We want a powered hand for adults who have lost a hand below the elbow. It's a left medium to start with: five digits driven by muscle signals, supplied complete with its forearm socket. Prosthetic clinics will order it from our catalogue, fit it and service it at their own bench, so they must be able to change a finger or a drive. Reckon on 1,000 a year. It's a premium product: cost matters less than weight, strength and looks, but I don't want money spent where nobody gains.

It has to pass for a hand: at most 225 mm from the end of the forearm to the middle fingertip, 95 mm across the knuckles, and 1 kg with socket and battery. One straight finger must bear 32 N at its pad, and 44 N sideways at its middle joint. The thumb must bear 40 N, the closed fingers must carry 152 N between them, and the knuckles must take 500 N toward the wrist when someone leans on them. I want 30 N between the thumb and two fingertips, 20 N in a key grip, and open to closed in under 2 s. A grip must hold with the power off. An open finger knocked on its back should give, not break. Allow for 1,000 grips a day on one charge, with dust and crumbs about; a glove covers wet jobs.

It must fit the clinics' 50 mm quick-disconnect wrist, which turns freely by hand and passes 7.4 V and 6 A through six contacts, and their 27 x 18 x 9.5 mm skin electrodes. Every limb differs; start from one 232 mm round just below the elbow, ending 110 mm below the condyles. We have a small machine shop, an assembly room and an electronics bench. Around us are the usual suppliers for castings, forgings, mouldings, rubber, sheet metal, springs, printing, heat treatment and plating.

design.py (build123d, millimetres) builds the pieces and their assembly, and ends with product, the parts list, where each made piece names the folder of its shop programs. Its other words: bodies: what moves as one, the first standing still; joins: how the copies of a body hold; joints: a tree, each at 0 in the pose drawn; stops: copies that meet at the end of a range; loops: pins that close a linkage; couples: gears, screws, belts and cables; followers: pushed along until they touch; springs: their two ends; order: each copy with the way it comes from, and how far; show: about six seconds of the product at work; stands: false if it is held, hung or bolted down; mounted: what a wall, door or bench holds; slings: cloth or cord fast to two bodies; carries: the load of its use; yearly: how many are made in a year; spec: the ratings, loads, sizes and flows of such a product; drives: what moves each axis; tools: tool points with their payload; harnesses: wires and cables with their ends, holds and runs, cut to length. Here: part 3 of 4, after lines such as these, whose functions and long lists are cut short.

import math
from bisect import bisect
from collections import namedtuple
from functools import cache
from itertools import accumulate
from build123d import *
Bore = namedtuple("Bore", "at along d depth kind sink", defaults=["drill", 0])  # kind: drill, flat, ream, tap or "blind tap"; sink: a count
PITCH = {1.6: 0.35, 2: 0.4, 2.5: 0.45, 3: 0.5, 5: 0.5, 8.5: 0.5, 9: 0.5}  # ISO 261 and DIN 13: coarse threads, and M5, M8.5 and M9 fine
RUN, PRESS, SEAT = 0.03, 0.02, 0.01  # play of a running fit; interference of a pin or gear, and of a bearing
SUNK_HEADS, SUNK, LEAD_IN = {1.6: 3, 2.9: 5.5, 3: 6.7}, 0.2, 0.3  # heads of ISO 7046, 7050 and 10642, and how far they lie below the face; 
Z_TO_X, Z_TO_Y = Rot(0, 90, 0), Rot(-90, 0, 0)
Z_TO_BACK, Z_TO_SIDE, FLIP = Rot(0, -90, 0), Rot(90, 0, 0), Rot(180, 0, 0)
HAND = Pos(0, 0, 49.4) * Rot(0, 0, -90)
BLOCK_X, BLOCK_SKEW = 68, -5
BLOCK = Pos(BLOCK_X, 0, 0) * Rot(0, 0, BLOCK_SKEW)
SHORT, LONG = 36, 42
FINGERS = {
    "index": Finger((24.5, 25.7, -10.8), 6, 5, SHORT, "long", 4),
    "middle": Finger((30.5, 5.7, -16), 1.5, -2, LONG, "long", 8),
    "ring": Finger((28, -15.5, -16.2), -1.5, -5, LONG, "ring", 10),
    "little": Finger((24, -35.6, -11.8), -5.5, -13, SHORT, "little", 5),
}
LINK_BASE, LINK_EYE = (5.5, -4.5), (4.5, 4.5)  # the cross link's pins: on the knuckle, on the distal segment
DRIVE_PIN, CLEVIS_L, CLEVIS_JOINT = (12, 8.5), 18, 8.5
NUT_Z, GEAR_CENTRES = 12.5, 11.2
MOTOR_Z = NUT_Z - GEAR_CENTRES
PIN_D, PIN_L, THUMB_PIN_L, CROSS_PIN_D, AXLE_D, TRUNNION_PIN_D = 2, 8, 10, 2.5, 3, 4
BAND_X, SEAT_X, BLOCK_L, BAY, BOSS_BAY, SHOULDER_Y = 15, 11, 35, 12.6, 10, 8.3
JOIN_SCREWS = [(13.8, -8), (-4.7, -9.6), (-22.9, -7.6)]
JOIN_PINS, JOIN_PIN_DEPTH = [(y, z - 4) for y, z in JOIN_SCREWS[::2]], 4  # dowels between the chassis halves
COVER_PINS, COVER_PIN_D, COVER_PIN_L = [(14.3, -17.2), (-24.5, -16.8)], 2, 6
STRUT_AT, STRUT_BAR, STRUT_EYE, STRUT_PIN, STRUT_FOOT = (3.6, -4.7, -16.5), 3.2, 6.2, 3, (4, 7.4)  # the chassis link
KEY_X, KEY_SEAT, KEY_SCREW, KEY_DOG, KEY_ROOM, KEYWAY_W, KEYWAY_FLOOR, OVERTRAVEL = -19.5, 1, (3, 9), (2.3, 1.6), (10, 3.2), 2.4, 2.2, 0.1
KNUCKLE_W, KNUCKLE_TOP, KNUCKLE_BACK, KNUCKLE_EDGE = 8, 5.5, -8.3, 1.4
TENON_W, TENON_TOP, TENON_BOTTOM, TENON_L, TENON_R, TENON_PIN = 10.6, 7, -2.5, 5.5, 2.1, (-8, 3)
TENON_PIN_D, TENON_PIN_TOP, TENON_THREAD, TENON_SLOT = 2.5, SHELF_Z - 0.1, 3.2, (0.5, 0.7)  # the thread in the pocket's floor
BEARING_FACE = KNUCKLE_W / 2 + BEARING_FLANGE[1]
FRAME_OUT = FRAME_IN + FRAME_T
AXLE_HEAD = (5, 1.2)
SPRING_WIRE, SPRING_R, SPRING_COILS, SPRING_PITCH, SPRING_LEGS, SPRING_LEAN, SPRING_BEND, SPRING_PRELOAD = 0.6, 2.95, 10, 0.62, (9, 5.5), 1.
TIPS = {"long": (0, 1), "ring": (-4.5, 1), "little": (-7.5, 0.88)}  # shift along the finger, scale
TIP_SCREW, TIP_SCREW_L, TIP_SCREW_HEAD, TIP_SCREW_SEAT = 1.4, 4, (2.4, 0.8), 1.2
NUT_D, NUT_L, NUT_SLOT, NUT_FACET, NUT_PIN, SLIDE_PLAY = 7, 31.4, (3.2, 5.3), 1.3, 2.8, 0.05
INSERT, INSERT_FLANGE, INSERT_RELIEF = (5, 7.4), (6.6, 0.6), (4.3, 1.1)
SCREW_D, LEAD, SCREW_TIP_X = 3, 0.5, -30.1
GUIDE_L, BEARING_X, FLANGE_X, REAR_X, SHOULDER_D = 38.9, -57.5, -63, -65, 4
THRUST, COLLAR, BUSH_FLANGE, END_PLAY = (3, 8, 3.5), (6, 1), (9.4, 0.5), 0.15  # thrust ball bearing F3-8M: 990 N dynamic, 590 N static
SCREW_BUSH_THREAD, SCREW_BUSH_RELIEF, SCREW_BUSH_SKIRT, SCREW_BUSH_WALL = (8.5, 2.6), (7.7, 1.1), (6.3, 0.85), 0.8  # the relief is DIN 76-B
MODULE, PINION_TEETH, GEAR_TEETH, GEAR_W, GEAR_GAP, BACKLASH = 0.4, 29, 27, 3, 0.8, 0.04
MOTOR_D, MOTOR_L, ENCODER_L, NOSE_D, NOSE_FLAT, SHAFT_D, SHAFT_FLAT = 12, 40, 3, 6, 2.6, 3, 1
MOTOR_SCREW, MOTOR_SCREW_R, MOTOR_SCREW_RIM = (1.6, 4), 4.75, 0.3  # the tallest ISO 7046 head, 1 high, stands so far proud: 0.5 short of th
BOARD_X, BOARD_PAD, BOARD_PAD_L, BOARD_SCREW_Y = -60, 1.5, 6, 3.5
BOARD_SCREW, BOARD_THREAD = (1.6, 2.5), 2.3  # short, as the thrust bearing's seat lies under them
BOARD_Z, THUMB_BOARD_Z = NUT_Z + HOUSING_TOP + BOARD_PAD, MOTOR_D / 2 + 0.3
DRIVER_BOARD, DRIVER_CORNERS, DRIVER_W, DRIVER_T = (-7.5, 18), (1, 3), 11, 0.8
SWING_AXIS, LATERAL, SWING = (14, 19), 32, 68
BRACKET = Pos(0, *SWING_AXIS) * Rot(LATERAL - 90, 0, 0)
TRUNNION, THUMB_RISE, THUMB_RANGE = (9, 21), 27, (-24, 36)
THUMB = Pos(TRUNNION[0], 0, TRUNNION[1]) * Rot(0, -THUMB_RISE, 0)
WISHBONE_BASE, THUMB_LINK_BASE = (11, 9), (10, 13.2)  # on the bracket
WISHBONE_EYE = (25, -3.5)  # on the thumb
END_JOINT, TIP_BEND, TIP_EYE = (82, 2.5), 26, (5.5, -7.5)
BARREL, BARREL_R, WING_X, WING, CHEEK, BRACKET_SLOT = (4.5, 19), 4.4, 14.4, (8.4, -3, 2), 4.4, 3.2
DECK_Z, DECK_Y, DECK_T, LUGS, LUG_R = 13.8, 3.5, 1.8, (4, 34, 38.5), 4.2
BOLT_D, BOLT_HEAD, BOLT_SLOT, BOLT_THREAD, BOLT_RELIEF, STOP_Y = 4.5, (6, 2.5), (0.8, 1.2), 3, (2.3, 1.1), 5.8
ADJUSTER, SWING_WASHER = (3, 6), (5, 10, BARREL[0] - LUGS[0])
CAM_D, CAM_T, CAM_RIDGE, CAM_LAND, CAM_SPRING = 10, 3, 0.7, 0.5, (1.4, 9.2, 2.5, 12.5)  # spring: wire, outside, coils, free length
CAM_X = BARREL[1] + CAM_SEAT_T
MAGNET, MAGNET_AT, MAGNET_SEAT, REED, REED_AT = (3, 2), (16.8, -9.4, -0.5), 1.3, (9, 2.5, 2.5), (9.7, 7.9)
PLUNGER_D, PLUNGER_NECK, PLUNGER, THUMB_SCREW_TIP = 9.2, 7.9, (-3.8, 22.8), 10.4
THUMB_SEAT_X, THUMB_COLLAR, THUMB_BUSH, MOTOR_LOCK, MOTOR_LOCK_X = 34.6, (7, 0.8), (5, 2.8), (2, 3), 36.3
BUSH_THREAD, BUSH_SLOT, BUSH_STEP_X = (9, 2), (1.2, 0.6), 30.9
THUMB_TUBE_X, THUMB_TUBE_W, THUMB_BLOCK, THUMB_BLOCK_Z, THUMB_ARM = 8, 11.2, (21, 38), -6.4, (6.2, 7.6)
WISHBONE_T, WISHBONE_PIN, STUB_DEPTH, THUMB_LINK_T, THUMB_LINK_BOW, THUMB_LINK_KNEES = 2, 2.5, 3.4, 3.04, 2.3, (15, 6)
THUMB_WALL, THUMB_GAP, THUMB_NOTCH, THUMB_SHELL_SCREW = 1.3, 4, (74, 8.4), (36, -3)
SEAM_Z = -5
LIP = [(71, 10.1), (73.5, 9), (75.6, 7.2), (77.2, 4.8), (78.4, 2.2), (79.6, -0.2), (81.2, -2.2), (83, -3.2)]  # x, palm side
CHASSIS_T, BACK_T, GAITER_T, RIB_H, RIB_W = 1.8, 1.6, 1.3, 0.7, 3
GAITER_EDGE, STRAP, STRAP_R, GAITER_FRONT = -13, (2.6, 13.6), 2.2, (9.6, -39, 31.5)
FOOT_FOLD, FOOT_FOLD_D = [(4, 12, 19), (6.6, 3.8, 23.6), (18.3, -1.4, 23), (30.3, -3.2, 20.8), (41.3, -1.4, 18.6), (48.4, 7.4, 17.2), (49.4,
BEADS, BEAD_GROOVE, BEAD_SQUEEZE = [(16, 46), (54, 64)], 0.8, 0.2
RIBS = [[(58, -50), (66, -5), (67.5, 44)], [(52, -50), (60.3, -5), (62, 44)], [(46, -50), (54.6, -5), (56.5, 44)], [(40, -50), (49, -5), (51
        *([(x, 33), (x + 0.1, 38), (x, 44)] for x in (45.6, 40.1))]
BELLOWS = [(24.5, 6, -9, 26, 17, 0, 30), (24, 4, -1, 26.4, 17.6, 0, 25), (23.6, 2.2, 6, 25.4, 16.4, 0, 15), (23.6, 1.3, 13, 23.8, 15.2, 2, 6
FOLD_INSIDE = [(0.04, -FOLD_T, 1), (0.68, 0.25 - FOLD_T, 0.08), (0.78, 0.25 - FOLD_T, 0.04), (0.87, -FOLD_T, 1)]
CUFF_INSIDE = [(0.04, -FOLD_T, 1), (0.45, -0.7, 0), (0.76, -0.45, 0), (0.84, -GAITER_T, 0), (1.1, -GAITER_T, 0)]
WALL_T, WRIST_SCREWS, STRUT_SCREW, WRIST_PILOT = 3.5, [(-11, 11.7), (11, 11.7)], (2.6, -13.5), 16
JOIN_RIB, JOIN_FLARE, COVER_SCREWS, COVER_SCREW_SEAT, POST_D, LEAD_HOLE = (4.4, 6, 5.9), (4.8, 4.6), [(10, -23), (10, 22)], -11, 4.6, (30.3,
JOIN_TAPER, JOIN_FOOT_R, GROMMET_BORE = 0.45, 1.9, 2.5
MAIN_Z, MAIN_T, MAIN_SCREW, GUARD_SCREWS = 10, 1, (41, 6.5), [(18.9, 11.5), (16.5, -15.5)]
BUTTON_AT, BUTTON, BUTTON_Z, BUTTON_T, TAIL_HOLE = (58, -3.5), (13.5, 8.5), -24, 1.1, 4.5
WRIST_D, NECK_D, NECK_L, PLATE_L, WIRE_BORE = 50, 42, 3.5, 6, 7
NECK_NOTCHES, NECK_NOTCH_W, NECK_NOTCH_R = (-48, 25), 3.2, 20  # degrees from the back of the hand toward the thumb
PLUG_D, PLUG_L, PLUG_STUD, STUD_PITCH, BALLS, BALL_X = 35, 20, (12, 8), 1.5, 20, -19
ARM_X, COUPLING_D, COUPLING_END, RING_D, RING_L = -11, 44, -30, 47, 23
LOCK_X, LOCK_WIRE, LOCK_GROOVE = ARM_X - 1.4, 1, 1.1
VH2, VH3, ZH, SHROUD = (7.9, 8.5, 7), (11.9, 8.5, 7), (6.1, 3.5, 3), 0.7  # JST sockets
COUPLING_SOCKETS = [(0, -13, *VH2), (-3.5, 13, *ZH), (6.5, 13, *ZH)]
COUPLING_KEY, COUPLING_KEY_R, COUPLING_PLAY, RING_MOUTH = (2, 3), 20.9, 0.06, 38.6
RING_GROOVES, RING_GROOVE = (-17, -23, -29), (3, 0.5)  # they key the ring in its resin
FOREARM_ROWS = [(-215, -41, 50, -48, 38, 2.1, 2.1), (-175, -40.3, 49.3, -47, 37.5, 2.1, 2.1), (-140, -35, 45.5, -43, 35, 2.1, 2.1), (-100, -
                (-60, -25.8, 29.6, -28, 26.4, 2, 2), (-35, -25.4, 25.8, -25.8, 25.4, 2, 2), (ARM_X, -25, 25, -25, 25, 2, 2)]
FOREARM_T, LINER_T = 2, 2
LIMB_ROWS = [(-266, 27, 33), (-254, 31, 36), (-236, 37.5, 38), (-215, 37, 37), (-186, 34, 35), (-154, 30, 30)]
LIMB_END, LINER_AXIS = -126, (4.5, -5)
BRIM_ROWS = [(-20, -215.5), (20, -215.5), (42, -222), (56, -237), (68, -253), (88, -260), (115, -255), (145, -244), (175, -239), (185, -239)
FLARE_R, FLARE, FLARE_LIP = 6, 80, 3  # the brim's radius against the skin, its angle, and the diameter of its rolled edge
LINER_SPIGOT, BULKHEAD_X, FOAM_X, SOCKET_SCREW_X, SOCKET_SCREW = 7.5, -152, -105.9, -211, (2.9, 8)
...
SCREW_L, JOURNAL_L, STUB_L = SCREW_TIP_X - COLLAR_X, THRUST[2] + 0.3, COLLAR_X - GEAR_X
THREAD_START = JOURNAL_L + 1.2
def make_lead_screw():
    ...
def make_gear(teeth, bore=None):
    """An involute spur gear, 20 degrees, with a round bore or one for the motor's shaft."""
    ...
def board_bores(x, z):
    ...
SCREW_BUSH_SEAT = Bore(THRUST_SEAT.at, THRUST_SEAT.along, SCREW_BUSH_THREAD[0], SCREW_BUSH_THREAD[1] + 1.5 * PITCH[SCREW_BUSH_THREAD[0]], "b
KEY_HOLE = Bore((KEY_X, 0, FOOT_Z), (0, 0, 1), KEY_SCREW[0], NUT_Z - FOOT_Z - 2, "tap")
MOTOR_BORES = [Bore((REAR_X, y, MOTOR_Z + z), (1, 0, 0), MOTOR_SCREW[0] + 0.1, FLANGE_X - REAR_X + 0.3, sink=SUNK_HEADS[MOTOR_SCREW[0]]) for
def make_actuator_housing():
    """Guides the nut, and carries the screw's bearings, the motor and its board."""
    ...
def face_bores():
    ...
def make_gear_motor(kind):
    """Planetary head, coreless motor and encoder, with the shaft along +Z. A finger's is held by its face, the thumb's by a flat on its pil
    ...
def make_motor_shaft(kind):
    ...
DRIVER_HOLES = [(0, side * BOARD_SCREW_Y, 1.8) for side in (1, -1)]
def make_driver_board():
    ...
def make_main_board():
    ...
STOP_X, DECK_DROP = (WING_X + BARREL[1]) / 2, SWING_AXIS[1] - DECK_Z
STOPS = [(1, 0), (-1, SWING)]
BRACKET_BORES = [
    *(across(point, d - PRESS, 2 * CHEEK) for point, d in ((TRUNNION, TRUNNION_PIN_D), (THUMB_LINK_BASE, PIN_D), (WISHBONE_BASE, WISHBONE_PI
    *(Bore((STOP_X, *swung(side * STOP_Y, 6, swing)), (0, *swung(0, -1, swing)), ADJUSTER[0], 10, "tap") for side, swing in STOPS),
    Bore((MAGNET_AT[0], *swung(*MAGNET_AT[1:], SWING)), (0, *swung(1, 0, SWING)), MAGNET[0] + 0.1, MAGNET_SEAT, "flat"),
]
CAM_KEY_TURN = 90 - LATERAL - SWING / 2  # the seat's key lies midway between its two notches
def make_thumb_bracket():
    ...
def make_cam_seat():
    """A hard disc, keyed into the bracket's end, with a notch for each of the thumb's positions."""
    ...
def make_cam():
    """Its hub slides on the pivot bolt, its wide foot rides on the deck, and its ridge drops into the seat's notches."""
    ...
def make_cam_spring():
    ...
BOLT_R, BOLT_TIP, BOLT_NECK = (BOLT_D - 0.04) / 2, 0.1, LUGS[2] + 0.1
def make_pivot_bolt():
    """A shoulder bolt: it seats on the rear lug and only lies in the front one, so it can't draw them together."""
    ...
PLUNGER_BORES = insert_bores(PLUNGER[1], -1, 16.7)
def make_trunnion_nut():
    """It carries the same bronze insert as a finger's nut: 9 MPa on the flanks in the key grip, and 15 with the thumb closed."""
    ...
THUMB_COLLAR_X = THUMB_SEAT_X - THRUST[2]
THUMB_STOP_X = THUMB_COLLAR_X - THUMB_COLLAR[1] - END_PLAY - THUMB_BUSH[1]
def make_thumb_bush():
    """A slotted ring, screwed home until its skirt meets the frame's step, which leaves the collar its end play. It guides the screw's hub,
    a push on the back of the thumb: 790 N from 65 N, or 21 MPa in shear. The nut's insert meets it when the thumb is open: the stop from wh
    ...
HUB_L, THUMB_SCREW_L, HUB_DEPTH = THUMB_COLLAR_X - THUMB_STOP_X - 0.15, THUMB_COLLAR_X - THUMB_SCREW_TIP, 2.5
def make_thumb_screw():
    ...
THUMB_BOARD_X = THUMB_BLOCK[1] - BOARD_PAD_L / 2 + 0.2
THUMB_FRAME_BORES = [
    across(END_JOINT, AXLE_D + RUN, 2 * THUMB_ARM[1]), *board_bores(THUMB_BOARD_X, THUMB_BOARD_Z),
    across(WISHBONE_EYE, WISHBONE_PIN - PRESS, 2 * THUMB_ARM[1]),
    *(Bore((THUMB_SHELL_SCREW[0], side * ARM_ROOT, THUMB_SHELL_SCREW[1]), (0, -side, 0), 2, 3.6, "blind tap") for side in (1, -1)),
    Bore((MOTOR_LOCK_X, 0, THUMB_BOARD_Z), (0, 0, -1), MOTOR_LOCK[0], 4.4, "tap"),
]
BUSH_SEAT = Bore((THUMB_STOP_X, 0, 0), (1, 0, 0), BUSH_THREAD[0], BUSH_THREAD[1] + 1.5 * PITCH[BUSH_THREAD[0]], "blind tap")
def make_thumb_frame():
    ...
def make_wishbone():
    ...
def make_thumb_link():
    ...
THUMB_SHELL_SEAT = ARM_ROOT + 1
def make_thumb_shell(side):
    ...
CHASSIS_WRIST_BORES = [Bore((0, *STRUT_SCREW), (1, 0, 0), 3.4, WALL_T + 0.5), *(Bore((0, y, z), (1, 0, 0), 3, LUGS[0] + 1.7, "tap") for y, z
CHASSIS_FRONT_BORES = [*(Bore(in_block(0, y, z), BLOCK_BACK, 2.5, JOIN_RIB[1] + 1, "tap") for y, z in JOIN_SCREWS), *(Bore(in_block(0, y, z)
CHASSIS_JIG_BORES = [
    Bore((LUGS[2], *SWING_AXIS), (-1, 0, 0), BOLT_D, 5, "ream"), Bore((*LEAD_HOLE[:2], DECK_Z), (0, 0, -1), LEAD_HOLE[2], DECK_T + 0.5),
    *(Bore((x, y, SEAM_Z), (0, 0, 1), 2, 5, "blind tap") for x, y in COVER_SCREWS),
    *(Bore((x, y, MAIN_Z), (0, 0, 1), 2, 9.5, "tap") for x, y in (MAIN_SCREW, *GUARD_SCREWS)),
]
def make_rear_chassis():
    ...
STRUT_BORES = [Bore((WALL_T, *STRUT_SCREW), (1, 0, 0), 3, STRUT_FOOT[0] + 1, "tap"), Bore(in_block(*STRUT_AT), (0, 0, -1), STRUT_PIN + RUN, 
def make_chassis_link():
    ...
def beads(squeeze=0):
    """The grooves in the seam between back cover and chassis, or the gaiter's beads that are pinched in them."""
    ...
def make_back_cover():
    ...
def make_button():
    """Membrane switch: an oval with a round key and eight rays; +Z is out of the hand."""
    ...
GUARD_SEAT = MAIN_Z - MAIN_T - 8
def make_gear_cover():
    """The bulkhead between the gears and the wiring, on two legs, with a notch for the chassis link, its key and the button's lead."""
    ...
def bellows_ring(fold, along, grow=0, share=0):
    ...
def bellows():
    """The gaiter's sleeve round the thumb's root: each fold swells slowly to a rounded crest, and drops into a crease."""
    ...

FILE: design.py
@cache
def gaiter_form():
    """The gaiter's outside, and the last that it is moulded on."""
    with BuildPart() as ribs:
        with BuildSketch(Plane.XY.offset(SEAM_Z + 0.6)):
            for points in RIBS:
                SlotArc(Edge.make_three_point_arc(*points), RIB_W)
        extrude(amount=40)
        fillet(ribs.edges().group_by(Axis.Z)[0], RIB_W / 2 - 0.1)
        add(palm(22, BLOCK_X, GAITER_T + RIB_H, lip=LIP[:3]), mode=Mode.INTERSECT)
    with BuildPart() as outside:
        add(palm(0.3, BLOCK_X, GAITER_T, lip=LIP))
        add(ribs.part)
        add(bellows())
        with BuildLine():
            foot = Spline(*FOOT_FOLD)
        with BuildSketch(Plane(foot @ 0, z_dir=foot % 0)):
            Circle(FOOT_FOLD_D / 2)
        sweep(path=foot)
    with BuildPart() as last:
        add(palm(-0.5, BLOCK_X + BAND_X + 1))
        add([BLOCK * slab((0.1, 30), (-60, 60), (SEAM_Z + 0.6, 30)), beads(BEAD_SQUEEZE)], mode=Mode.SUBTRACT)
        extrude(BLOCK * (Plane.YZ.offset(-0.5) * block_outline(True)), BAND_X + 3, dir=BLOCK.x_axis.direction)
        add(BLOCK * slab((GAITER_FRONT[0], 30), GAITER_FRONT[1:], (-10, 30)))
        add(peg((0.1, 0, 0), (-1, 0, 0), NECK_D + 0.4, 6))
        cuff = len(BELLOWS) - 2
        rings = [(0, 0.2, -GAITER_T), (0, 0.7, -GAITER_T), *((k, *row) for k in range(1, cuff) for row in FOLD_INSIDE), *((cuff, *row) for row in CUFF_INSIDE)]
        add(Solid.make_loft([bellows_ring(*ring) for ring in rings], True))
    return outside.part, last.part


def gaiter_windows():
    """Where the back cover shows: behind the strap, and ahead of it."""
    outlines = [corners([(start, -40), (end, -40), (end, GAITER_EDGE), (start, GAITER_EDGE)], STRAP_R) for start, end in ((-9, STRAP[0]), (STRAP[1], 95))]
    return [Solid.extrude(Plane.XZ.offset(60) * belt(outline), (0, 120, 0)) for outline in outlines]


def make_gaiter():
    outside, last = gaiter_form()
    with BuildPart() as gaiter:
        add(outside)
        add(last, mode=Mode.SUBTRACT)
        add(gaiter_windows(), mode=Mode.SUBTRACT)
    return gaiter.part


# Wrist and socket; turned pieces have Z toward the fingers, with z = 0 at the base of the hand

PILOT_L = 2.5

WRIST_PLATE = [(PLUG_STUD[0] / 2, -PLATE_L), (WRIST_D / 2 - 0.4, -PLATE_L), (WRIST_D / 2, 0.4 - PLATE_L), (WRIST_D / 2, -NECK_L - 0.4), (WRIST_D / 2 - 0.4, -NECK_L), (NECK_D / 2, -NECK_L), (NECK_D / 2, -0.3), (NECK_D / 2 - 0.3, 0),
               (WRIST_PILOT / 2 - 0.03, 0), (WRIST_PILOT / 2 - 0.03, PILOT_L - 0.3), (WRIST_PILOT / 2 - 0.33, PILOT_L), (PLUG_STUD[0] / 2, PILOT_L)]
WRIST_PLATE_BORES = [Bore((-z, y, -PLATE_L), (0, 0, 1), 3.4, PLATE_L + 0.5, sink=SUNK_HEADS[3] + 2 * SUNK) for y, z in (*WRIST_SCREWS, STRUT_SCREW)]


def make_wrist_plate():
    with BuildPart() as plate:
        add(turned(WRIST_PLATE))
        with BuildSketch():
            with Locations(*(Rot(0, 0, angle) for angle in NECK_NOTCHES)):
                SlotCenterPoint((WRIST_D / 2, 0), (NECK_NOTCH_R, 0), NECK_NOTCH_W)
        extrude(amount=-NECK_L, mode=Mode.SUBTRACT)
        add(drilled(WRIST_PLATE_BORES), mode=Mode.SUBTRACT)
    return plate.part


def make_wrist_plug():
    """The hand's half of the wrist: threaded stud, detent ring and ball cage, with the coaxial socket inside."""
    end, r = -PLATE_L - PLUG_L, PLUG_D / 2
    with BuildPart() as plug:
        add(turned([(0, end + 14), (5, end + 14), (5, end), (r - 1, end), (r, end + 1), (r, ARM_X - 3), (r + 1.5, ARM_X - 3), (r + 1.5, -PLATE_L), (PLUG_STUD[0] / 2, -PLATE_L), (PLUG_STUD[0] / 2, PLUG_STUD[1] - PLATE_L), (WIRE_BORE / 2, PLUG_STUD[1] - PLATE_L), (WIRE_BORE / 2, -PLATE_L), (0, -PLATE_L)]))
        with Locations((0, 0, BALL_X)), PolarLocations(r - 0.6, BALLS, 9):
            Sphere(1.5)
        with Locations((0, 0, ARM_X + 1)), PolarLocations(r + 1.5, 24, 7.5):
            Box(1.2, 1.6, 2, mode=Mode.SUBTRACT)
    return plug.part


RING_BORES = [Bore((0, side * COUPLING_KEY_R, COUPLING_END), (0, 0, -1), COUPLING_KEY[0] + 0.1, 4.5) for side in (1, -1)]


def make_wrist_coupling():
    """The socket's half of the wrist: ball race, coaxial plug, two keys, and sockets for battery (JST VH) and electrodes (JST ZH)."""
    end, r, step = -PLATE_L - PLUG_L - 0.05, PLUG_D / 2 + 0.05, LOCK_X - LOCK_WIRE / 2
    with BuildPart() as coupling:
        add(turned([(0, COUPLING_END), (COUPLING_D / 2, COUPLING_END), (COUPLING_D / 2, step), (r + 2.7, step), (r + 2.7, ARM_X), (r + 1.5, ARM_X), (r + 1.5, ARM_X - 3.05), (r, ARM_X - 3.05), (r, BALL_X + 1.5), (r + 0.87, BALL_X + 0.65),
                    (r + 0.87, BALL_X - 0.65), (r, BALL_X - 1.5), (r, end), (4.95, end), (4.95, end + 13.5), (0, end + 13.5)]))
        add([peg(bore.at, bore.along, *COUPLING_KEY) for bore in RING_BORES])
        for y, z, long, wide, deep in COUPLING_SOCKETS:
            with BuildSketch(Plane.XY.offset(COUPLING_END)), Locations((-z, y)):
                Rectangle(wide + 2 * SHROUD, long + 2 * SHROUD)
                Rectangle(wide, long, mode=Mode.SUBTRACT)
            extrude(amount=-deep)
    return coupling.part


RING_END, RING_BORE = ARM_X - RING_L, COUPLING_D + COUPLING_PLAY
LAMINATION_RING = [(RING_MOUTH / 2, RING_END), (RING_D / 2 - 0.5, RING_END), (RING_D / 2, RING_END + 0.5), (RING_D / 2, ARM_X - 1.5), (WRIST_D / 2, ARM_X - 1.5), (WRIST_D / 2, ARM_X - 0.3), (WRIST_D / 2 - 0.3, ARM_X), (COUPLING_D / 2 + 0.4, ARM_X), (RING_BORE / 2, ARM_X - 0.4), (RING_BORE / 2, COUPLING_END), (RING_MOUTH / 2, COUPLING_END)]


def make_lamination_ring():
    """Grooved against pull, and knurled against the wrist's torque."""
    with BuildPart() as ring:
        add(turned(LAMINATION_RING))
        with Locations((0, 0, LOCK_X)):
            Cylinder((COUPLING_D + LOCK_WIRE) / 2, LOCK_GROOVE, mode=Mode.SUBTRACT)
        with BuildSketch(*(Plane.XY.offset(z) for z in RING_GROOVES)):
            Circle(WRIST_D)
            Circle(RING_D / 2 - RING_GROOVE[1], mode=Mode.SUBTRACT)
        extrude(amount=RING_GROOVE[0] / 2, both=True, mode=Mode.SUBTRACT)
        add(drilled(RING_BORES), mode=Mode.SUBTRACT)
    return ring.part


def make_lock_ring():
    with BuildPart() as ring:
        with BuildSketch(Plane.XZ), Locations((COUPLING_D / 2, 0)):
            Circle(LOCK_WIRE / 2)
        revolve(axis=Axis.Z, revolution_arc=345)
    return ring.part


def forearm(start, end, wall=0):
    rows = [between(FOREARM_ROWS, x) for x in steps(start, end, max(round((end - start) / 7), 3))]
    return Solid.make_loft([Pos(x, 0, 0) * section(y0 + wall, y1 - wall, z0 + wall, z1 - wall, above, below) for x, y0, y1, z0, z1, above, below in rows])


ELBOW_X, SHOULDER_X, BRIM = FOREARM_ROWS[0][0], RING_END - 2, between(FOREARM_ROWS, SOCKET_SCREW_X)
FOREARM_BORES = [Bore((SOCKET_SCREW_X, y - way * 2 * SUNK, 0), (0, way, 0), SOCKET_SCREW[0] + 0.2, 3, sink=SUNK_HEADS[2.9] + 4 * SUNK) for y, way in ((BRIM[1], 1), (BRIM[2], -1))]
LINER_BORES = [Bore(bore.at, bore.along, 2.3, SOCKET_SCREW[1] + 3) for bore in FOREARM_BORES]


def pull_in_tube(wall=0):
    return PORT * peg((-6, 0, 0), (1, 0, 0), PORT_D + 2 * wall, 70)


def make_forearm_shell():
    """Built to each wearer's length and girth."""
    with BuildPart() as room:
        add(forearm(ELBOW_X - 1, SHOULDER_X, FOREARM_T))
        along, stop = (PACK_X - PACK[0] / 2 + 10, RING_END), (PACK_X + PACK[0] / 2, RING_END)
        wide, rib = PACK[1] / 2 + PACK_PLAY, CRADLE_T / 2
        with Locations((0, *PACK_AXIS)):
            for side, high, apart in ((1, PACK[2] / 2 + PACK_SWELL, 4.5), (-1, PACK[2] / 2, 13)):
                add([slab(along, (y - rib, y + rib), (side * high, side * 45)) for y in (-apart, apart)], mode=Mode.SUBTRACT)
                add(slab(along, (side * wide, side * 45), (2, 2 + CRADLE_T)), mode=Mode.SUBTRACT)
                add(slab(stop, (side * (wide - 6), side * 45), (-2, 2 + CRADLE_T)), mode=Mode.SUBTRACT)
    with BuildPart() as shell:
        add(forearm(ELBOW_X, ARM_X - 1.5))
        add(pull_in_tube(PORT_RIM[0]) & forearm(BULKHEAD_X, PACK_X, -PORT_RIM[1]))
        with BuildSketch(SWITCH):
            add(belt(SWITCH_DROP, 0.3))
        extrude(amount=3)
        with BuildSketch(SWITCH * Pos(0, 0, -1)):
            add(belt(SWITCH_DROP, 0.25 - SWITCH_BEZEL[0]))
        extrude(amount=6, mode=Mode.SUBTRACT)
        add(room.part, mode=Mode.SUBTRACT)
        add([peg((SHOULDER_X - 0.5, 0, 0), (1, 0, 0), COUPLING_D - 2, 5), peg((RING_END - 0.2, 0, 0), (1, 0, 0), RING_D + 0.3, RING_L), pull_in_tube()], mode=Mode.SUBTRACT)
        add(drilled(FOREARM_BORES), mode=Mode.SUBTRACT)
    return shell.part


DOME = [polar(1, angle) for angle in (18, 36, 53, 69, 84)]


def limb(wall):
    """The wearer's limb and elbow, grown by a wall."""
    rows = [between(LIMB_ROWS, x) for x in steps(LIMB_ROWS[0][0] + wall / 2, LIMB_ROWS[-1][0], 12)]
    rows = [(x, wide + wall, deep + wall) for x, wide, deep in rows]
    x, wide, deep = rows[-1]
    for turn in DOME:
        rows.append((x + (LIMB_END + wall - x) * turn.imag, wide * turn.real, deep * turn.real))
    return Solid.make_loft([Pos(x, *LINER_AXIS) * section(-wide, wide, -deep, deep, 2, 2) for x, wide, deep in rows])


def on_limb(x, angle):
    start, turn = LIMB_ROWS[-1][0], polar(1, angle)
    _, wide, deep = between(LIMB_ROWS, min(x, start))
    size = math.sqrt(1 - (max(x - start, 0) / (LIMB_END - start)) ** 2)
    return Vector(x, LINER_AXIS[0] + size * wide * turn.imag, LINER_AXIS[1] + size * deep * turn.real)


def cup_ring(x, share, off):
    """A ring round the limb, that share of the way from x to the brim. It is set off from the skin (real part) and on past the brim (imaginary part)."""
    spot = lambda angle, ahead=0: on_limb(x + share * (between(BRIM_ROWS, abs(angle))[1] - x) + ahead, angle)
    points = []
    for angle in range(-180, 180, 6):
        along = (spot(angle + 3) - spot(angle - 3)).normalized()
        out = (spot(angle, 0.01) - spot(angle)).cross(along).normalized()
        points.append(spot(angle) + out * off.real + out.cross(along) * off.imag)
    return Wire([Edge.make_spline(points, periodic=True, parameters=list(range(len(points) + 1)))])


def limb_cup():
    """The wall round the limb. All round its brim it flares away from the skin, thickens, and ends in a full round."""
    start, shares = LIMB_ROWS[-1][0], steps(0, 1, 6)
    flared = lambda wall, share: FLARE_R - polar(FLARE_R - wall, -share * FLARE)
    bands, ends = [[cup_ring(start, 1, flared(FLARE_LIP / 2, 1) + polar(FLARE_LIP / 2, 180 * share - FLARE)) for share in shares]], []
    for wall, swell in ((0, 0), (LINER_T, FLARE_LIP - LINER_T)):
        dome = [cup_ring(start + (LIMB_END - start) * turn.imag, 0, wall) for turn in (1, *DOME)]
        flare = [cup_ring(start, 1, flared(wall + swell * math.sin(share * math.pi / 2) ** 2, share)) for share in shares]
        bands += [dome, [cup_ring(start, math.sin(turn), wall) for turn in steps(0, math.pi / 2, 24)], flare]
        ends.append(Face(dome[-1]))
    return Solid(Shell([face for rings in bands for face in Shell.make_loft(rings).faces()] + ends)).fix()


def make_inner_socket():
    """The cup that fits the limb, with a window for each electrode. Two wings grip above the elbow's condyles and carry the arm.
    It bears in the shell at brim and bulkhead, and its end holds the battery."""
    (x, y, z), (long, wide, _) = ELECTRODE_AT, ELECTRODE
    with BuildPart() as socket:
        add(forearm(ELBOW_X - 0.5, ELBOW_X + LINER_SPIGOT, FOREARM_T + 0.2))
        add([forearm(ELBOW_X - LINER_T, ELBOW_X), forearm(BULKHEAD_X, BULKHEAD_X + LINER_T, FOREARM_T + 0.2)])
        add(Pos(0, *LINER_AXIS) * slab((BULKHEAD_X - 1, BULKHEAD_X + 5), (-60, 60), (-1, 15)), mode=Mode.SUBTRACT)
        add(SWITCH * slab((-5, 5), (-SWITCH_DROP[0][2], SWITCH_DROP[0][2]), (0, SWITCH_DEPTH + 2)), mode=Mode.SUBTRACT)
        add(pull_in_tube(1.2) & forearm(BULKHEAD_X + 3, PACK_X, FOREARM_T + 0.3))
        with Locations((0, *LINER_AXIS)):
            add(slab((x - long / 2 - 2, x + long / 2 + 2), (-y - 6.5, y + 6.5), (z - wide / 2 - 2, z + wide / 2 + 2)))
            add(peg((FOAM_X, 0, 0), (-1, 0, 0), FOAM[0] + 1, FOAM_X - LIMB_END + 2))
        add(limb(LINER_T / 2), mode=Mode.SUBTRACT)
        add(limb_cup())
        windows = Pos(0, *LINER_AXIS) * slab((x - long / 2 - 0.1, x + long / 2 + 0.1), (-45, 45), (z - wide / 2 - 0.1, z + wide / 2 + 0.1))
        for room in (windows, pull_in_tube(), *drilled(LINER_BORES)):
            add(room, mode=Mode.SUBTRACT)
    return socket.part


def make_battery():
    long, wide, deep = VH3
    with BuildPart() as pack:
        Box(*PACK)
        fillet(pack.edges().filter_by(Axis.X), 3)
        with BuildSketch(Plane.YZ.offset(-PACK[0] / 2)), Locations(PACK_SOCKET):
            Rectangle(wide + 2 * SHROUD, long + 2 * SHROUD)
            Rectangle(wide, long, mode=Mode.SUBTRACT)
        extrude(amount=-deep)
    return pack.part


def make_foam_pad():
    with BuildPart() as pad:
        Cylinder(FOAM[0] / 2, FOAM[1], align=(Align.CENTER, Align.CENTER, Align.MIN))
    return pad.part


def make_electrode():
    """Amplifier with three titanium contacts on its face, z = 0."""
    with BuildPart() as electrode:
        with BuildSketch():
            RectangleRounded(*ELECTRODE[:2], 2)
        extrude(amount=ELECTRODE[2])
        with BuildSketch(), GridLocations(9, 0, 3, 1):
            RectangleRounded(4, 12, 1)
        extrude(amount=-0.6)
    return electrode.part


def make_power_switch():
    """Switch and charging port: a key with five contacts for a magnetic plug, in a bezel that lies on z = 0. Its body is inside the arm."""
    wide, high = SWITCH_BEZEL
    with BuildPart() as module:
        with BuildSketch():
            add(belt(SWITCH_DROP))
        extrude(amount=-high)
        with BuildSketch(Plane.XY.offset(-high)):
            add(belt(SWITCH_DROP, -wide))
        extrude(amount=high / 2, mode=Mode.SUBTRACT)
        fillet(module.faces().sort_by(Axis.Z)[0].outer_wire().edges(), 0.8)
        with BuildSketch():
            add(belt(SWITCH_DROP, -wide - SWITCH_GAP))
        extrude(amount=-SWITCH_KEY)
        fillet(module.edges().group_by(Axis.Z)[0], 0.5)
        add([peg((x, y, -SWITCH_KEY), (0, 0, 1), SWITCH_CONTACT_D, 0.2) for x, y in SWITCH_CONTACTS], mode=Mode.SUBTRACT)
        with BuildSketch():
            add(belt(SWITCH_DROP, -wide))
        extrude(amount=SWITCH_DEPTH)
    return module.part


# Standard parts

HEADS = {"cap": {3: (5.5, 3)}, "low": {2: (3.8, 1.2)}, "pan": {TIP_SCREW: TIP_SCREW_HEAD, 1.6: (3.2, 1.3), 2: (4, 1.6), 2.5: (5, 2.1)}, "wafer": {2: AXLE_HEAD}}


def make_screw(kind, d, length):
    across_head, high = HEADS[kind][d]
    with BuildPart() as screw:
        Cylinder(across_head / 2, high, align=(Align.CENTER, Align.CENTER, Align.MIN))
        fillet(screw.edges().sort_by(Axis.Z)[-1], high * (0.1 if kind == "cap" else 0.6))
        add(turned([(0, -length), (0.38 * d, -length), (d / 2, 0.12 * d - length), (d / 2, 0), (0, 0)]))
        with BuildSketch(Plane.XY.offset(high)):
            if kind == "pan":
                Rectangle(1.1 * d, 0.26 * d)
                Rectangle(0.26 * d, 1.1 * d)
            else:
                RegularPolygon(1.25 if kind == "cap" else 0.4 * d, 6, major_radius=False)
        extrude(amount=-0.65 * high, mode=Mode.SUBTRACT)
    return screw.part


def make_sunk_screw(d, length, rim=0):
    head = SUNK_HEADS[d] / 2
    with BuildPart() as screw:
        add(turned([(0, -length), (0.38 * d, -length), (d / 2, 0.12 * d - length), (d / 2, d / 2 - head), (head, 0), (0, 0)]))
        if rim:
            Cylinder(head, rim, align=(Align.CENTER, Align.CENTER, Align.MIN))
        with BuildSketch(Plane.XY.offset(rim)):
            RegularPolygon(d / 3, 6, major_radius=False)
        extrude(amount=-0.37 * d, mode=Mode.SUBTRACT)
    return screw.part


def make_set_screw(d, length):
    with BuildPart() as screw:
        add(turned([(0, -length), (0.38 * d, -length), (d / 2, 0.12 * d - length), (d / 2, 0), (0, 0)]))
        with BuildSketch():
            RegularPolygon(0.26 * d, 6, major_radius=False)
        extrude(amount=-1.5, mode=Mode.SUBTRACT)
    return screw.part


def make_dowel(d, length):
    return turned(sleeve(0, d, length, d / 10))


def make_thrust_ring(fixed):
    """One side of a thrust ball bearing, from the turning washer's back at z = 0; the fixed washer is drawn with the balls and cage."""
    (bore, outside, width), washer = THRUST, 1
    track = (bore + outside) / 4
    race = [(track + 0.5, washer), (track, washer - 0.2), (track - 0.5, washer)]
    if not fixed:
        return turned([(bore / 2, 0), (outside / 2 - 0.1, 0), (outside / 2 - 0.1, washer), *race, (bore / 2, washer)])
    balls = [(track - 0.8, width - washer), (track - 0.8, washer + 0.3), *race[::-1], (track + 0.8, washer + 0.3), (track + 0.8, width - washer)]
    return turned([(bore / 2 + 0.1, width - washer), *balls, (outside / 2, width - washer), (outside / 2, width), (bore / 2 + 0.1, width)])


def make_shim(bore, outside, thick):
    return turned([(bore / 2, 0), (outside / 2, 0), (outside / 2, thick), (bore / 2, thick)])


def make_grommet():
    bore, neck, rim = GROMMET_BORE / 2, LEAD_HOLE[2] / 2, LEAD_HOLE[2] / 2 + 1
    return turned([(bore, 0.8), (bore, -DECK_T - 0.8), (rim, -DECK_T - 0.6), (rim, -DECK_T), (neck, -DECK_T), (neck, 0), (rim, 0), (rim, 0.6)])


def make_reed_sensor():
    with BuildPart() as sensor:
        Box(*REED, align=(Align.CENTER, Align.CENTER, Align.MIN))
    return sensor.part


# Where things sit
POSES = {name: finger_pose(finger) for name, finger in FINGERS.items()}
ALL = list(POSES.values())
AT_BLOCK, AT_BRACKET = HAND * BLOCK, HAND * BRACKET
AT_THUMB = AT_BRACKET * THUMB
AT_TIP = AT_THUMB * on(END_JOINT, -TIP_BEND)
AT_SWING = HAND * Pos(0, *SWING_AXIS)
AT_DRIVERS = [p.base * Pos(BOARD_X, 0, BOARD_Z) for p in ALL] + [AT_THUMB * Pos(THUMB_BOARD_X, 0, THUMB_BOARD_Z)]
AT_MAIN = HAND * Pos(0, 0, MAIN_Z) * FLIP
AT_TIPS = [(POSES[name].distal, finger.tip) for name, finger in FINGERS.items()] + [(AT_TIP, "thumb")]
OUT = {1: Z_TO_Y, -1: Z_TO_SIDE}


def centred(point, length):
    """A pin along Y through a point of a digit's plane."""
    return on(point, y=-length / 2) * Z_TO_Y


def having(**sizes):
    return [POSES[name] for name, finger in FINGERS.items() if all(getattr(finger, key) == value for key, value in sizes.items())]


if __name__ == "__main__":
    knuckle, spacer, spring, axle, tapered_pin = make_knuckle(), make_spacer(), make_return_spring(), make_axle(2 * FRAME_OUT), make_tapered_pin()
    frames, covers, links = ({length: make(length) for length in (SHORT, LONG)} for make in (make_proximal_frame, make_proximal_cover, make_cross_link))
    shells = {(kind, side): make_tip_shell(kind, side) for kind in (*TIPS, "thumb") for side in (1, -1)}
    pad, clevis_link, clevis_fork = make_pad("long"), make_clevis("link"), make_clevis("fork")
    nut, lead_screw, housing, driver = make_nut(), make_lead_screw(), make_actuator_housing(), make_driver_board()
    pinion, gear, motor, shaft = make_gear(PINION_TEETH), make_gear(GEAR_TEETH, SCREW_D - PRESS), make_gear_motor("finger"), make_motor_shaft("finger")
    insert, bush, fixed, turning = make_nut_insert(), make_screw_bush(), make_thrust_ring(True), make_thrust_ring(False)
    knuckle_bush, electrode = make_knuckle_bush(), make_electrode()
    axle_screw, tip_screw, board_screw = make_screw("wafer", 2, 3), make_screw("pan", TIP_SCREW, TIP_SCREW_L), make_screw("pan", *BOARD_SCREW)
    join_screw, wrist_screw, long_screw, short_screw, guard_screw = make_screw("pan", 2.5, 16), make_sunk_screw(3, 10), make_screw("pan", 2, 10), make_screw("pan", 2, 4), make_screw("pan", 2, 12)
    key_screw, adjuster, socket_screw, motor_screw = make_key_screw(), make_set_screw(*ADJUSTER), make_sunk_screw(*SOCKET_SCREW), make_sunk_screw(*MOTOR_SCREW, MOTOR_SCREW_RIM)
    tenon_pin, shell_screw, foam_pad = make_tenon_pin(), make_screw("low", 2, 4), make_foam_pad()
    pin, cross_pin, cover_pin, stub_pin = make_dowel(PIN_D, PIN_L), make_dowel(CROSS_PIN_D, 12), make_dowel(COVER_PIN_D, COVER_PIN_L), make_dowel(WISHBONE_PIN, 6)
    assembly = Compound(children=[
        HAND * make_forearm_shell(),  # Forearm shell-1
        HAND * make_inner_socket(),  # Inner socket-1
        *[HAND * Plane(bore.at, z_dir=bore.along).location * Pos(0, 0, 2 * SUNK) * FLIP * socket_screw for bore in FOREARM_BORES],  # Socket screw
        HAND * Pos(FOAM_X, *LINER_AXIS) * Z_TO_X * foam_pad,  # Foam pad-1
        HAND * Pos(PACK_X, *PACK_AXIS) * Pos(0, 0, PACK[2] / 2) * foam_pad,  # Foam pad-2
        HAND * Z_TO_X * make_lamination_ring(),  # Lamination ring-1
        HAND * Z_TO_X * make_wrist_coupling(),  # Wrist coupling-1
        HAND * Pos(LOCK_X, 0, 0) * Z_TO_X * make_lock_ring(),  # Lock ring-1
        HAND * Pos(PACK_X, *PACK_AXIS) * make_battery(),  # Battery-1
        HAND * SWITCH * make_power_switch(),  # Power switch-1
        *[HAND * Pos(0, *LINER_AXIS) * Pos(ELECTRODE_AT[0], side * ELECTRODE_AT[1], ELECTRODE_AT[2]) * OUT[side] * electrode for side in OUT],  # Electrode
        HAND * Z_TO_X * make_wrist_plug(),  # Wrist plug-1
        HAND * Z_TO_X * make_wrist_plate(),  # Wrist plate-1
        *[HAND * Pos(SUNK - PLATE_L, y, z) * Z_TO_BACK * wrist_screw for y, z in WRIST_SCREWS],  # Wrist screw
        HAND * make_rear_chassis(),  # Rear chassis-1
        AT_BLOCK * make_front_chassis(),  # Front chassis-1
        *[AT_BLOCK * Pos(SEAT_X, y, z) * Z_TO_X * join_screw for y, z in JOIN_SCREWS],  # Chassis screw
        HAND * make_chassis_link(),  # Chassis link-1
        AT_BLOCK * Pos(STRUT_AT) * Pos(0, 0, STRUT_PIN_BORE.depth) * FLIP * make_dowel(STRUT_PIN, 8),  # Chassis link pin-1
        HAND * Pos(SUNK - PLATE_L, *STRUT_SCREW) * Z_TO_BACK * make_sunk_screw(3, 16),  # Chassis link screw-1
        *[AT_BLOCK * Pos(JOIN_PIN_DEPTH, y, z) * Z_TO_BACK * cover_pin for y, z in JOIN_PINS],  # Chassis dowel
        *[AT_BLOCK * Pos(3.5, y, z) * Z_TO_BACK * cover_pin for y, z in COVER_PINS],  # Cover pin
        HAND * make_back_cover(),  # Back cover-1
        *[HAND * Pos(x, y, COVER_SCREW_SEAT) * FLIP * long_screw for x, y in COVER_SCREWS],  # Cover screw
        HAND * Pos(*BUTTON_AT, BUTTON_Z) * FLIP * make_button(),  # Button-1
        HAND * make_gaiter(),  # Gaiter-1
        AT_MAIN * make_main_board(),  # Main board-1
        HAND * Pos(*MAIN_SCREW, MAIN_Z - MAIN_T) * FLIP * short_screw,  # Main board screw-1
        HAND * make_gear_cover(),  # Gear cover-1
        *[HAND * Pos(x, y, GUARD_SEAT) * FLIP * guard_screw for x, y in GUARD_SCREWS],  # Gear cover screw
        *[POSES[name].base * knuckle for name in SEPARATE],  # Knuckle
        *[POSES[name].base * Pos(*bore.at[:2], TENON_BOTTOM) * tenon_pin for name in SEPARATE for bore in TENON_BORES],  # Tenon pin
        *[p.base * Pos(0, side * KNUCKLE_W / 2, 0) * OUT[-side] * knuckle_bush for p in ALL for side in OUT],  # Knuckle bush
        *[p.base * Pos(0, side * BEARING_FACE, 0) * OUT[-side] * spacer for p in ALL for side in OUT],  # Spacer
        *[p.base * centred(LINK_BASE, PIN_L) * pin for p in ALL],  # Link base pin
        *[p.proximal * frames[SHORT] for p in having(length=SHORT)],  # Short proximal frame
        *[p.proximal * frames[LONG] for p in having(length=LONG)],  # Long proximal frame
        *[p.proximal * covers[SHORT] for p in having(length=SHORT)],  # Short proximal cover
        *[p.proximal * covers[LONG] for p in having(length=LONG)],  # Long proximal cover
        *[p.link * links[SHORT] for p in having(length=SHORT)],  # Short cross link
        *[p.link * links[LONG] for p in having(length=LONG)],  # Long cross link
        *[joint * centred(0j, 2 * FRAME_OUT) * axle for p in ALL for joint in (p.proximal, p.distal)],  # Axle
        *[joint * Pos(0, side * FRAME_OUT, 0) * OUT[side] * axle_screw for p in ALL for joint in (p.proximal, p.distal) for side in OUT],  # Axle screw
        *[POSES[name].proximal * on((finger.length, 0), SPRING_LEAN) * Z_TO_SIDE * Rot(0, 0, -90) * spring for name, finger in FINGERS.items()],  # Return spring
        *[p.distal * shells["long", 1] for p in having(tip="long")],  # Long tip inner
        *[p.distal * shells["long", -1] for p in having(tip="long")],  # Long tip outer
        POSES["ring"].distal * shells["ring", 1],  # Ring tip inner-1
        POSES["ring"].distal * shells["ring", -1],  # Ring tip outer-1
        POSES["little"].distal * shells["little", 1],  # Little tip inner-1
        POSES["little"].distal * shells["little", -1],  # Little tip outer-1
        *[place * Pos(TIPS[kind][0], 0, 0) * pad for place, kind in AT_TIPS[:3]],  # Finger pad
        POSES["little"].distal * make_pad("little"),  # Little pad-1
        *[place * Pos(x, -TIP_SCREW_SEAT, z) * OUT[-1] * tip_screw for place, kind in AT_TIPS for x, z in tip_sizes(kind).screws],  # Tip screw
        *[p.distal * centred(LINK_EYE, PIN_L) * pin for p in ALL],  # Link tip pin
        *[p.clevis * clevis_link for p in ALL],  # Clevis link
        *[p.clevis * clevis_fork for p in ALL],  # Clevis fork
        *[p.clevis * centred((CLEVIS_JOINT, 0), 4) * make_dowel(PIN_D, 4) for p in ALL],  # Clevis pin
        *[p.clevis * centred((CLEVIS_L, 0), 12) * cross_pin for p in ALL],  # Cross pin
        *[p.nut * Z_TO_SIDE * tapered_pin for p in ALL],  # Tapered pin
        *[p.nut * Pos(NUT_PIN - NUT_L, 0, 0) * Z_TO_X * nut for p in ALL],  # Nut
        *[p.nut * Pos(NUT_PIN - NUT_L, 0, 0) * Z_TO_X * insert for p in ALL],  # Nut insert
        *[p.base * housing for p in ALL],  # Actuator housing
        *[p.base * Pos(KEY_X, 0, KEY_SEAT) * FLIP * key_screw for p in ALL],  # Key screw
        *[p.base * Pos(COLLAR_X, 0, NUT_Z) * Z_TO_X * fixed for p in ALL],  # Screw bearing outer
        *[p.base * Pos(COLLAR_X, 0, NUT_Z) * Z_TO_X * turning for p in ALL],  # Screw bearing inner
        *[p.base * Pos(REAR_X, 0, NUT_Z) * Z_TO_X * bush for p in ALL],  # Screw bush
        *[p.base * Pos(COLLAR_X, 0, NUT_Z) * Z_TO_X * lead_screw for p in ALL],  # Lead screw
        *[p.base * Pos(GEAR_X, 0, NUT_Z) * Z_TO_X * gear for p in ALL],  # Gear
        *[p.base * Pos(GEAR_X, 0, MOTOR_Z) * Z_TO_X * pinion for p in ALL],  # Pinion
        *[p.base * Pos(FLANGE_X, 0, MOTOR_Z) * Z_TO_BACK * motor for p in ALL],  # Finger motor
        *[p.base * Pos(FLANGE_X, 0, MOTOR_Z) * Z_TO_BACK * shaft for p in ALL],  # Finger motor shaft
        *[p.base * Pos(bore.at) * Z_TO_BACK * motor_screw for p in ALL for bore in MOTOR_BORES],  # Motor screw
        *[place * driver for place in AT_DRIVERS],  # Driver board
        *[place * Pos(x, y, DRIVER_T) * board_screw for place in AT_DRIVERS for x, y, _ in DRIVER_HOLES],  # Board screw
        AT_BRACKET * make_thumb_bracket(),  # Thumb bracket-1
        AT_SWING * Z_TO_X * make_pivot_bolt(),  # Pivot bolt-1
        AT_SWING * Pos(LUGS[0], 0, 0) * Z_TO_X * make_shim(*SWING_WASHER),  # Swing washer-1

        AT_BRACKET * Pos(BARREL[1], 0, 0) * Rot(CAM_KEY_TURN, 0, 0) * make_cam_seat(),  # Cam seat-1
        AT_SWING * Pos(CAM_X, 0, 0) * make_cam(),  # Cam-1
        AT_SWING * Pos(CAM_X + CAM_T, 0, 0) * Z_TO_X * make_cam_spring(),  # Cam spring-1
        *[AT_SWING * Rot(-swing, 0, 0) * Pos(STOP_X, side * STOP_Y, ADJUSTER[1] - DECK_DROP) * adjuster for side, swing in STOPS],  # Thumb adjuster
        AT_SWING * Rot(-SWING, 0, 0) * Pos(*MAGNET_AT) * Pos(0, MAGNET_SEAT, 0) * Z_TO_SIDE * make_dowel(*MAGNET),  # Magnet-1
        HAND * Pos(*REED_AT, DECK_Z) * make_reed_sensor(),  # Reed switch-1
        HAND * Pos(*LEAD_HOLE[:2], DECK_Z) * make_grommet(),  # Grommet-1
        AT_THUMB * Z_TO_X * make_trunnion_nut(),  # Trunnion nut-1
        AT_THUMB * Pos(PLUNGER[1], 0, 0) * Z_TO_BACK * insert,  # Nut insert-5
        AT_BRACKET * centred(TRUNNION, 8) * make_dowel(TRUNNION_PIN_D, 8),  # Trunnion pin-1
        AT_BRACKET * on(WISHBONE_BASE, heading(WISHBONE_SPAN)) * make_wishbone(),  # Wishbone-1
        AT_BRACKET * centred(WISHBONE_BASE, 12) * make_dowel(WISHBONE_PIN, 12),  # Wishbone base pin-1
        *[AT_THUMB * on(WISHBONE_EYE, y=side * (THUMB_ARM[1] - STUB_DEPTH)) * OUT[side] * stub_pin for side in OUT],  # Wishbone stub pin
        AT_BRACKET * on(THUMB_LINK_BASE, heading(THUMB_LINK_SPAN)) * make_thumb_link(),  # Thumb link-1
        AT_BRACKET * centred(THUMB_LINK_BASE, PIN_L) * pin,  # Link base pin-5
        AT_TIP * centred(TIP_EYE, THUMB_PIN_L) * make_dowel(PIN_D, THUMB_PIN_L),  # Thumb tip pin-1
        AT_THUMB * make_thumb_frame(),  # Thumb frame-1
        AT_THUMB * Pos(THUMB_COLLAR_X, 0, 0) * Z_TO_X * fixed,  # Thumb bearing outer-1
        AT_THUMB * Pos(THUMB_COLLAR_X, 0, 0) * Z_TO_X * turning,  # Thumb bearing inner-1
        AT_THUMB * Pos(THUMB_STOP_X, 0, 0) * Z_TO_X * make_thumb_bush(),  # Thumb bush-1
        AT_THUMB * Pos(THUMB_COLLAR_X, 0, 0) * Z_TO_BACK * make_thumb_screw(),  # Thumb lead screw-1
        AT_THUMB * Pos(THUMB_BLOCK[1], 0, 0) * Z_TO_BACK * make_gear_motor("thumb"),  # Thumb motor-1
        AT_THUMB * Pos(THUMB_BLOCK[1], 0, 0) * Z_TO_BACK * make_motor_shaft("thumb"),  # Thumb motor shaft-1
        AT_THUMB * Pos(MOTOR_LOCK_X, 0, NOSE_FLAT + MOTOR_LOCK[1]) * make_set_screw(*MOTOR_LOCK),  # Thumb motor screw-1
        AT_THUMB * make_thumb_shell(1),  # Thumb shell inner-1
        AT_THUMB * make_thumb_shell(-1),  # Thumb shell outer-1
        *[AT_THUMB * on(THUMB_SHELL_SCREW, y=side * THUMB_SHELL_SEAT) * OUT[side] * shell_screw for side in OUT],  # Thumb shell screw
        AT_TIP * centred(0j, 2 * THUMB_ARM[1]) * make_axle(2 * THUMB_ARM[1]),  # Thumb axle-1
        *[AT_TIP * Pos(0, side * THUMB_ARM[1], 0) * OUT[side] * axle_screw for side in OUT],  # Axle screw
        AT_TIP * shells["thumb", 1],  # Thumb tip inner-1
        AT_TIP * shells["thumb", -1],  # Thumb tip outer-1
        AT_TIP * make_pad("thumb"),  # Thumb pad-1
    ])


def at(frame, *point):
    return [round(v, 3) for v in (frame * Pos(*point)).position]


def way(frame, *direction):
    return [round(v, 6) for v in (frame * Pos(*direction)).position - frame.position]


def moved(frame, bores):
    return [b._replace(at=tuple((frame * Pos(b.at)).position), along=tuple(way(frame, *b.along))) for b in bores]


def copies(piece, first, count=1):
    return [f"{piece}-{first + k}" for k in range(count)]


def made(material, finish, *names, **more):
    return {name: {"folder": name.lower().replace(" ", "_"), "material": material, "finish": finish, **more} for name in names}


def thread(male, d, start, end, pitch=None):
    return {"male": male, "d": d, "pitch": pitch or PITCH[d], "from": list(start), "to": list(end)}


def tapped(bores, most=30):
    return [thread(False, b.d, b.at, Vector(b.at) + Vector(b.along) * min(b.depth, most)) for b in bores if "tap" in b.kind]


def put(names, frame, *moves):
    """A step of the assembly; the moves lead from the piece's place outward, in that frame."""
    return {"put": [names] if isinstance(names, str) else names, "path": [way(frame, *move) for move in moves]}


def hinge(name, parent, child, frame, axis=(0, -1, 0), **more):
    return {"name": name, "type": "hinge", "on": parent, "moves": child, "at": at(frame, 0, 0, 0), "axis": way(frame, *axis), **more}


def pinned(first, second, frame):
    return {"between": [first, second], "at": at(frame, 0, 0, 0), "axis": way(frame, 0, 1, 0)}


BLACK, CARBON, RUBBER, STEEL = "#17181c plastic", "#1b1f27 plastic", "#3b3c43 rubber", "stainless steel"
FINGER_MOTOR = "coreless DC gear motor 12 x 40: motor 12 x 28, 6 V 2.8 W, 12000 rpm, 3.2 ohm, 4.8 mN m/A, rated 3.7 mN m, stall 9 mN m; one-stage planetary gearbox 6.6:1; Hall encoder"
THUMB_MOTOR = "coreless DC gear motor 12 x 40: motor 12 x 24, 6 V 2.8 W, 16500 rpm, 3.2 ohm, 3.4 mN m/A, rated 1.9 mN m, stall 6.4 mN m; two-stage planetary gearbox 21:1; Hall encoder"
WRIST_UNIT = "electric quick-disconnect wrist 50 mm, with ball race, detent brake and 6-way coaxial slip ring, 6 A"
STANDARD = {  # every fastening thread in metal, the nuts' inserts, the screws' bushes and the wrist's stud too, is fitted with thread locker
    "ISO10642 M3x10": ["Wrist screw"], "ISO10642 M3x16": ["Chassis link screw"], "ISO7045 M2.5x16": ["Chassis screw"], "ISO7045 M2x10": ["Cover screw"],
    "ISO7045 M2x12": ["Gear cover screw"], "ISO7045 M2x4": ["Main board screw"], "ISO7045 M1.6x2.5": ["Board screw"], "ISO4026 M3x6": ["Thumb adjuster"], "ISO4026 M2x3": ["Thumb motor screw"],
    "ISO2338 2x6": ["Cover pin", "Chassis dowel"], "MAGNET 3x2": ["Magnet"],
}
DOWELS = {  # greased where a link turns on them
    (2, 4): ["Clevis pin"], (2, 8): ["Link base pin", "Link tip pin"], (2, 10): ["Thumb tip pin"], (2.5, 6): ["Wishbone stub pin"],
    (2.5, 12): ["Cross pin", "Wishbone base pin"], (3, 8): ["Chassis link pin"], (4, 8): ["Trunnion pin"],
}
# Lead screws, their nuts, thrust bearings and bushes, the knuckle bushes, the gears and the thumb's detent are packed with PTFE grease
pieces = {
    **made("aluminium 7075-T6", "aluminium", "Front chassis", threads=tapped([bore for name in SEPARATE for bore in moved(knuckle_frame(FINGERS[name]), POCKET_BORES)])),
    **made("aluminium 7075-T6", "aluminium", "Knuckle"),
    **made("stainless steel 304", STEEL, "Tenon pin", threads=[thread(True, TENON_PIN_D, (0, 0, 0), (0, 0, -TENON_THREAD))]),
    **made("aluminium 7075-T6", STEEL, "Nut", threads=tapped(NUT_BORES)),
    **made("aluminium 7075-T6", STEEL, "Trunnion nut", threads=tapped(PLUNGER_BORES)),
    **made("phosphor bronze", "bronze", "Knuckle bush"),
    **made("phosphor bronze", "bronze", "Nut insert", threads=[thread(False, SCREW_D, (0, 0, -INSERT_FLANGE[1]), (0, 0, INSERT[1])), thread(True, INSERT[0], (0, 0, INSERT_RELIEF[1]), (0, 0, INSERT[1]))]),
    **made("phosphor bronze", "bronze", "Screw bush", threads=[thread(True, SCREW_BUSH_THREAD[0], (0, 0, SCREW_BUSH_RELIEF[1]), (0, 0, SCREW_BUSH_THREAD[1]))]),
    **made("phosphor bronze", "bronze", "Thumb bush", threads=[thread(True, BUSH_THREAD[0], (0, 0, 0), (0, 0, BUSH_THREAD[1]))]),
    **made("stainless steel 304", STEEL, "Key screw", threads=[thread(True, KEY_SCREW[0], (0, 0, -1), (0, 0, KEY_DOG[1] - KEY_SCREW[1]))]),
    **made("aluminium A356", "aluminium", "Thumb frame", threads=tapped([*THUMB_FRAME_BORES, BUSH_SEAT])),
    **made("aluminium 6061-T6", "aluminium", "Actuator housing", threads=tapped([*board_bores(BOARD_X, BOARD_Z), KEY_HOLE, SCREW_BUSH_SEAT], 5.2)),
    **made("aluminium 6061-T6", "aluminium", "Wrist plate", threads=[*tapped(WRIST_PLATE_BORES), thread(False, PLUG_STUD[0], (0, 0, -PLATE_L), (0, 0, PILOT_L), STUD_PITCH)]),
    **made("aluminium 6061-T6", "aluminium", "Lamination ring"),
    **made("aluminium A356", "aluminium", "Rear chassis", threads=tapped(CHASSIS_WRIST_BORES + CHASSIS_FRONT_BORES + CHASSIS_JIG_BORES, 4)),
    **made("aluminium A356", "aluminium", "Thumb bracket", threads=tapped(BRACKET_BORES)),
    **made("stainless steel 316", STEEL, "Short proximal frame", "Long proximal frame"),
    **made("stainless steel 316", STEEL, "Chassis link", threads=tapped(STRUT_BORES, STRUT_FOOT[0])),
    **made("stainless spring steel 301", STEEL, "Short cross link", "Long cross link"),
    **made("stainless steel 304", STEEL, "Thumb link"),
    **made("stainless steel 303", STEEL, "Spacer", "Pinion"),
    **made("stainless steel 420", STEEL, "Axle", threads=tapped(axle_bores(2 * FRAME_OUT))),
    **made("stainless steel 303", STEEL, "Thumb axle", threads=tapped(axle_bores(2 * THUMB_ARM[1]))),
    **made("stainless steel 420", STEEL, "Pivot bolt", threads=[thread(True, BOLT_THREAD, (0, 0, BOLT_TIP), (0, 0, LUGS[0] - BOLT_RELIEF[1]))]),
    **made("stainless steel 304", STEEL, "Lead screw", threads=[thread(True, SCREW_D, (0, 0, THREAD_START), (0, 0, SCREW_L))]),
    **made("stainless steel 304", STEEL, "Thumb lead screw", threads=[thread(True, SCREW_D, (0, 0, HUB_L), (0, 0, THUMB_SCREW_L))]),
    **made("stainless steel 420", STEEL, "Cam", "Cam seat", "Tapered pin"),
    **made("spring steel", "steel", "Cam spring"),
    **made("spring steel", "zinc steel", "Return spring", flexible=True),
    **made("brass C360", "brass", "Gear"),
    **made("brass CC754S", "brass", "Clevis link", "Clevis fork", "Wishbone"),
    **made("PC-ABS", CARBON, "Back cover", "Short proximal cover", "Long proximal cover", "Thumb shell inner", "Thumb shell outer"),
    **made("ABS", BLACK, "Gear cover"),
    **made("PA6-GF30", BLACK, *(f"{kind} tip {side}" for kind in ("Long", "Ring", "Little", "Thumb") for side in ("inner", "outer"))),
    **made("silicone", "#2a2b31 rubber", "Finger pad", "Little pad", "Thumb pad"),
    **made("silicone", RUBBER, "Gaiter"),
    **made("PA12", "#33333c paint", "Forearm shell"),
    **made("PA12", "#d9d5cc plastic", "Inner socket"),
    **made("FR4", "green", "Main board", "Driver board"),
    **{name: {"bought": size, "finish": STEEL} for size, names in STANDARD.items() for name in names},
    **{name: {"bought": f"hardened dowel pin {d} m6 x {length}, stainless steel C1, ISO 8734", "finish": STEEL} for (d, length), names in DOWELS.items() for name in names},
    "Socket screw": {"bought": "countersunk thread-forming screw for plastics 2.9 x 8, head 5.5, stainless", "finish": STEEL, "threads": [thread(True, SOCKET_SCREW[0], (0, 0, -1.4), (0, 0, -SOCKET_SCREW[1]), -1.1)]},
    "Foam pad": {"bought": "self-adhesive foam pad 12 x 4", "finish": "black rubber", "material": "foam", "grams": 0.2},  # squeezed by 27%
    "Axle screw": {"bought": "wafer head socket screw M2 x 3, head 5 x 1.2, stainless, with thread-locking patch", "finish": STEEL, "threads": [thread(True, 2, (0, 0, 0), (0, 0, -3))]},
    "Tip screw": {"bought": "thread-forming micro screw for plastics 1.4 x 4, pan head, blackened", "finish": "blackened steel", "threads": [thread(True, TIP_SCREW, (0, 0, 0), (0, 0, -TIP_SCREW_L), -0.5)]},
    "Motor screw": {"bought": "countersunk hexalobular screw M1.6 x 4, head 3 x 1, stainless", "finish": STEEL, "threads": [thread(True, MOTOR_SCREW[0], (0, 0, -0.8), (0, 0, -MOTOR_SCREW[1]))]},
    "Thumb shell screw": {"bought": "low head socket screw M2 x 4, head 3.8 x 1.2, stainless", "finish": STEEL, "threads": [thread(True, 2, (0, 0, 0), (0, 0, -4))]},
    **{f"{place} bearing {ring}": {"bought": kind, "finish": STEEL, "grams": grams}
       for place, kind in (("Screw", "thrust ball bearing F3-8M 3x8x3.5"), ("Thumb", "thrust ball bearing F3-8M 3x8x3.5")) for ring, grams in (("outer", 0.6), ("inner", 0.25))},
    "Swing washer": {"bought": "shim washer DIN 988 5 x 10 x 0.5, stainless", "finish": STEEL},
    "Finger motor": {"bought": FINGER_MOTOR, "finish": "steel", "grams": 22, "threads": tapped(face_bores())},
    "Finger motor shaft": {"bought": FINGER_MOTOR, "finish": "steel", "grams": 0.6},
    "Thumb motor": {"bought": THUMB_MOTOR, "finish": "blackened steel", "grams": 22},
    "Thumb motor shaft": {"bought": THUMB_MOTOR, "finish": "steel", "grams": 0.6},
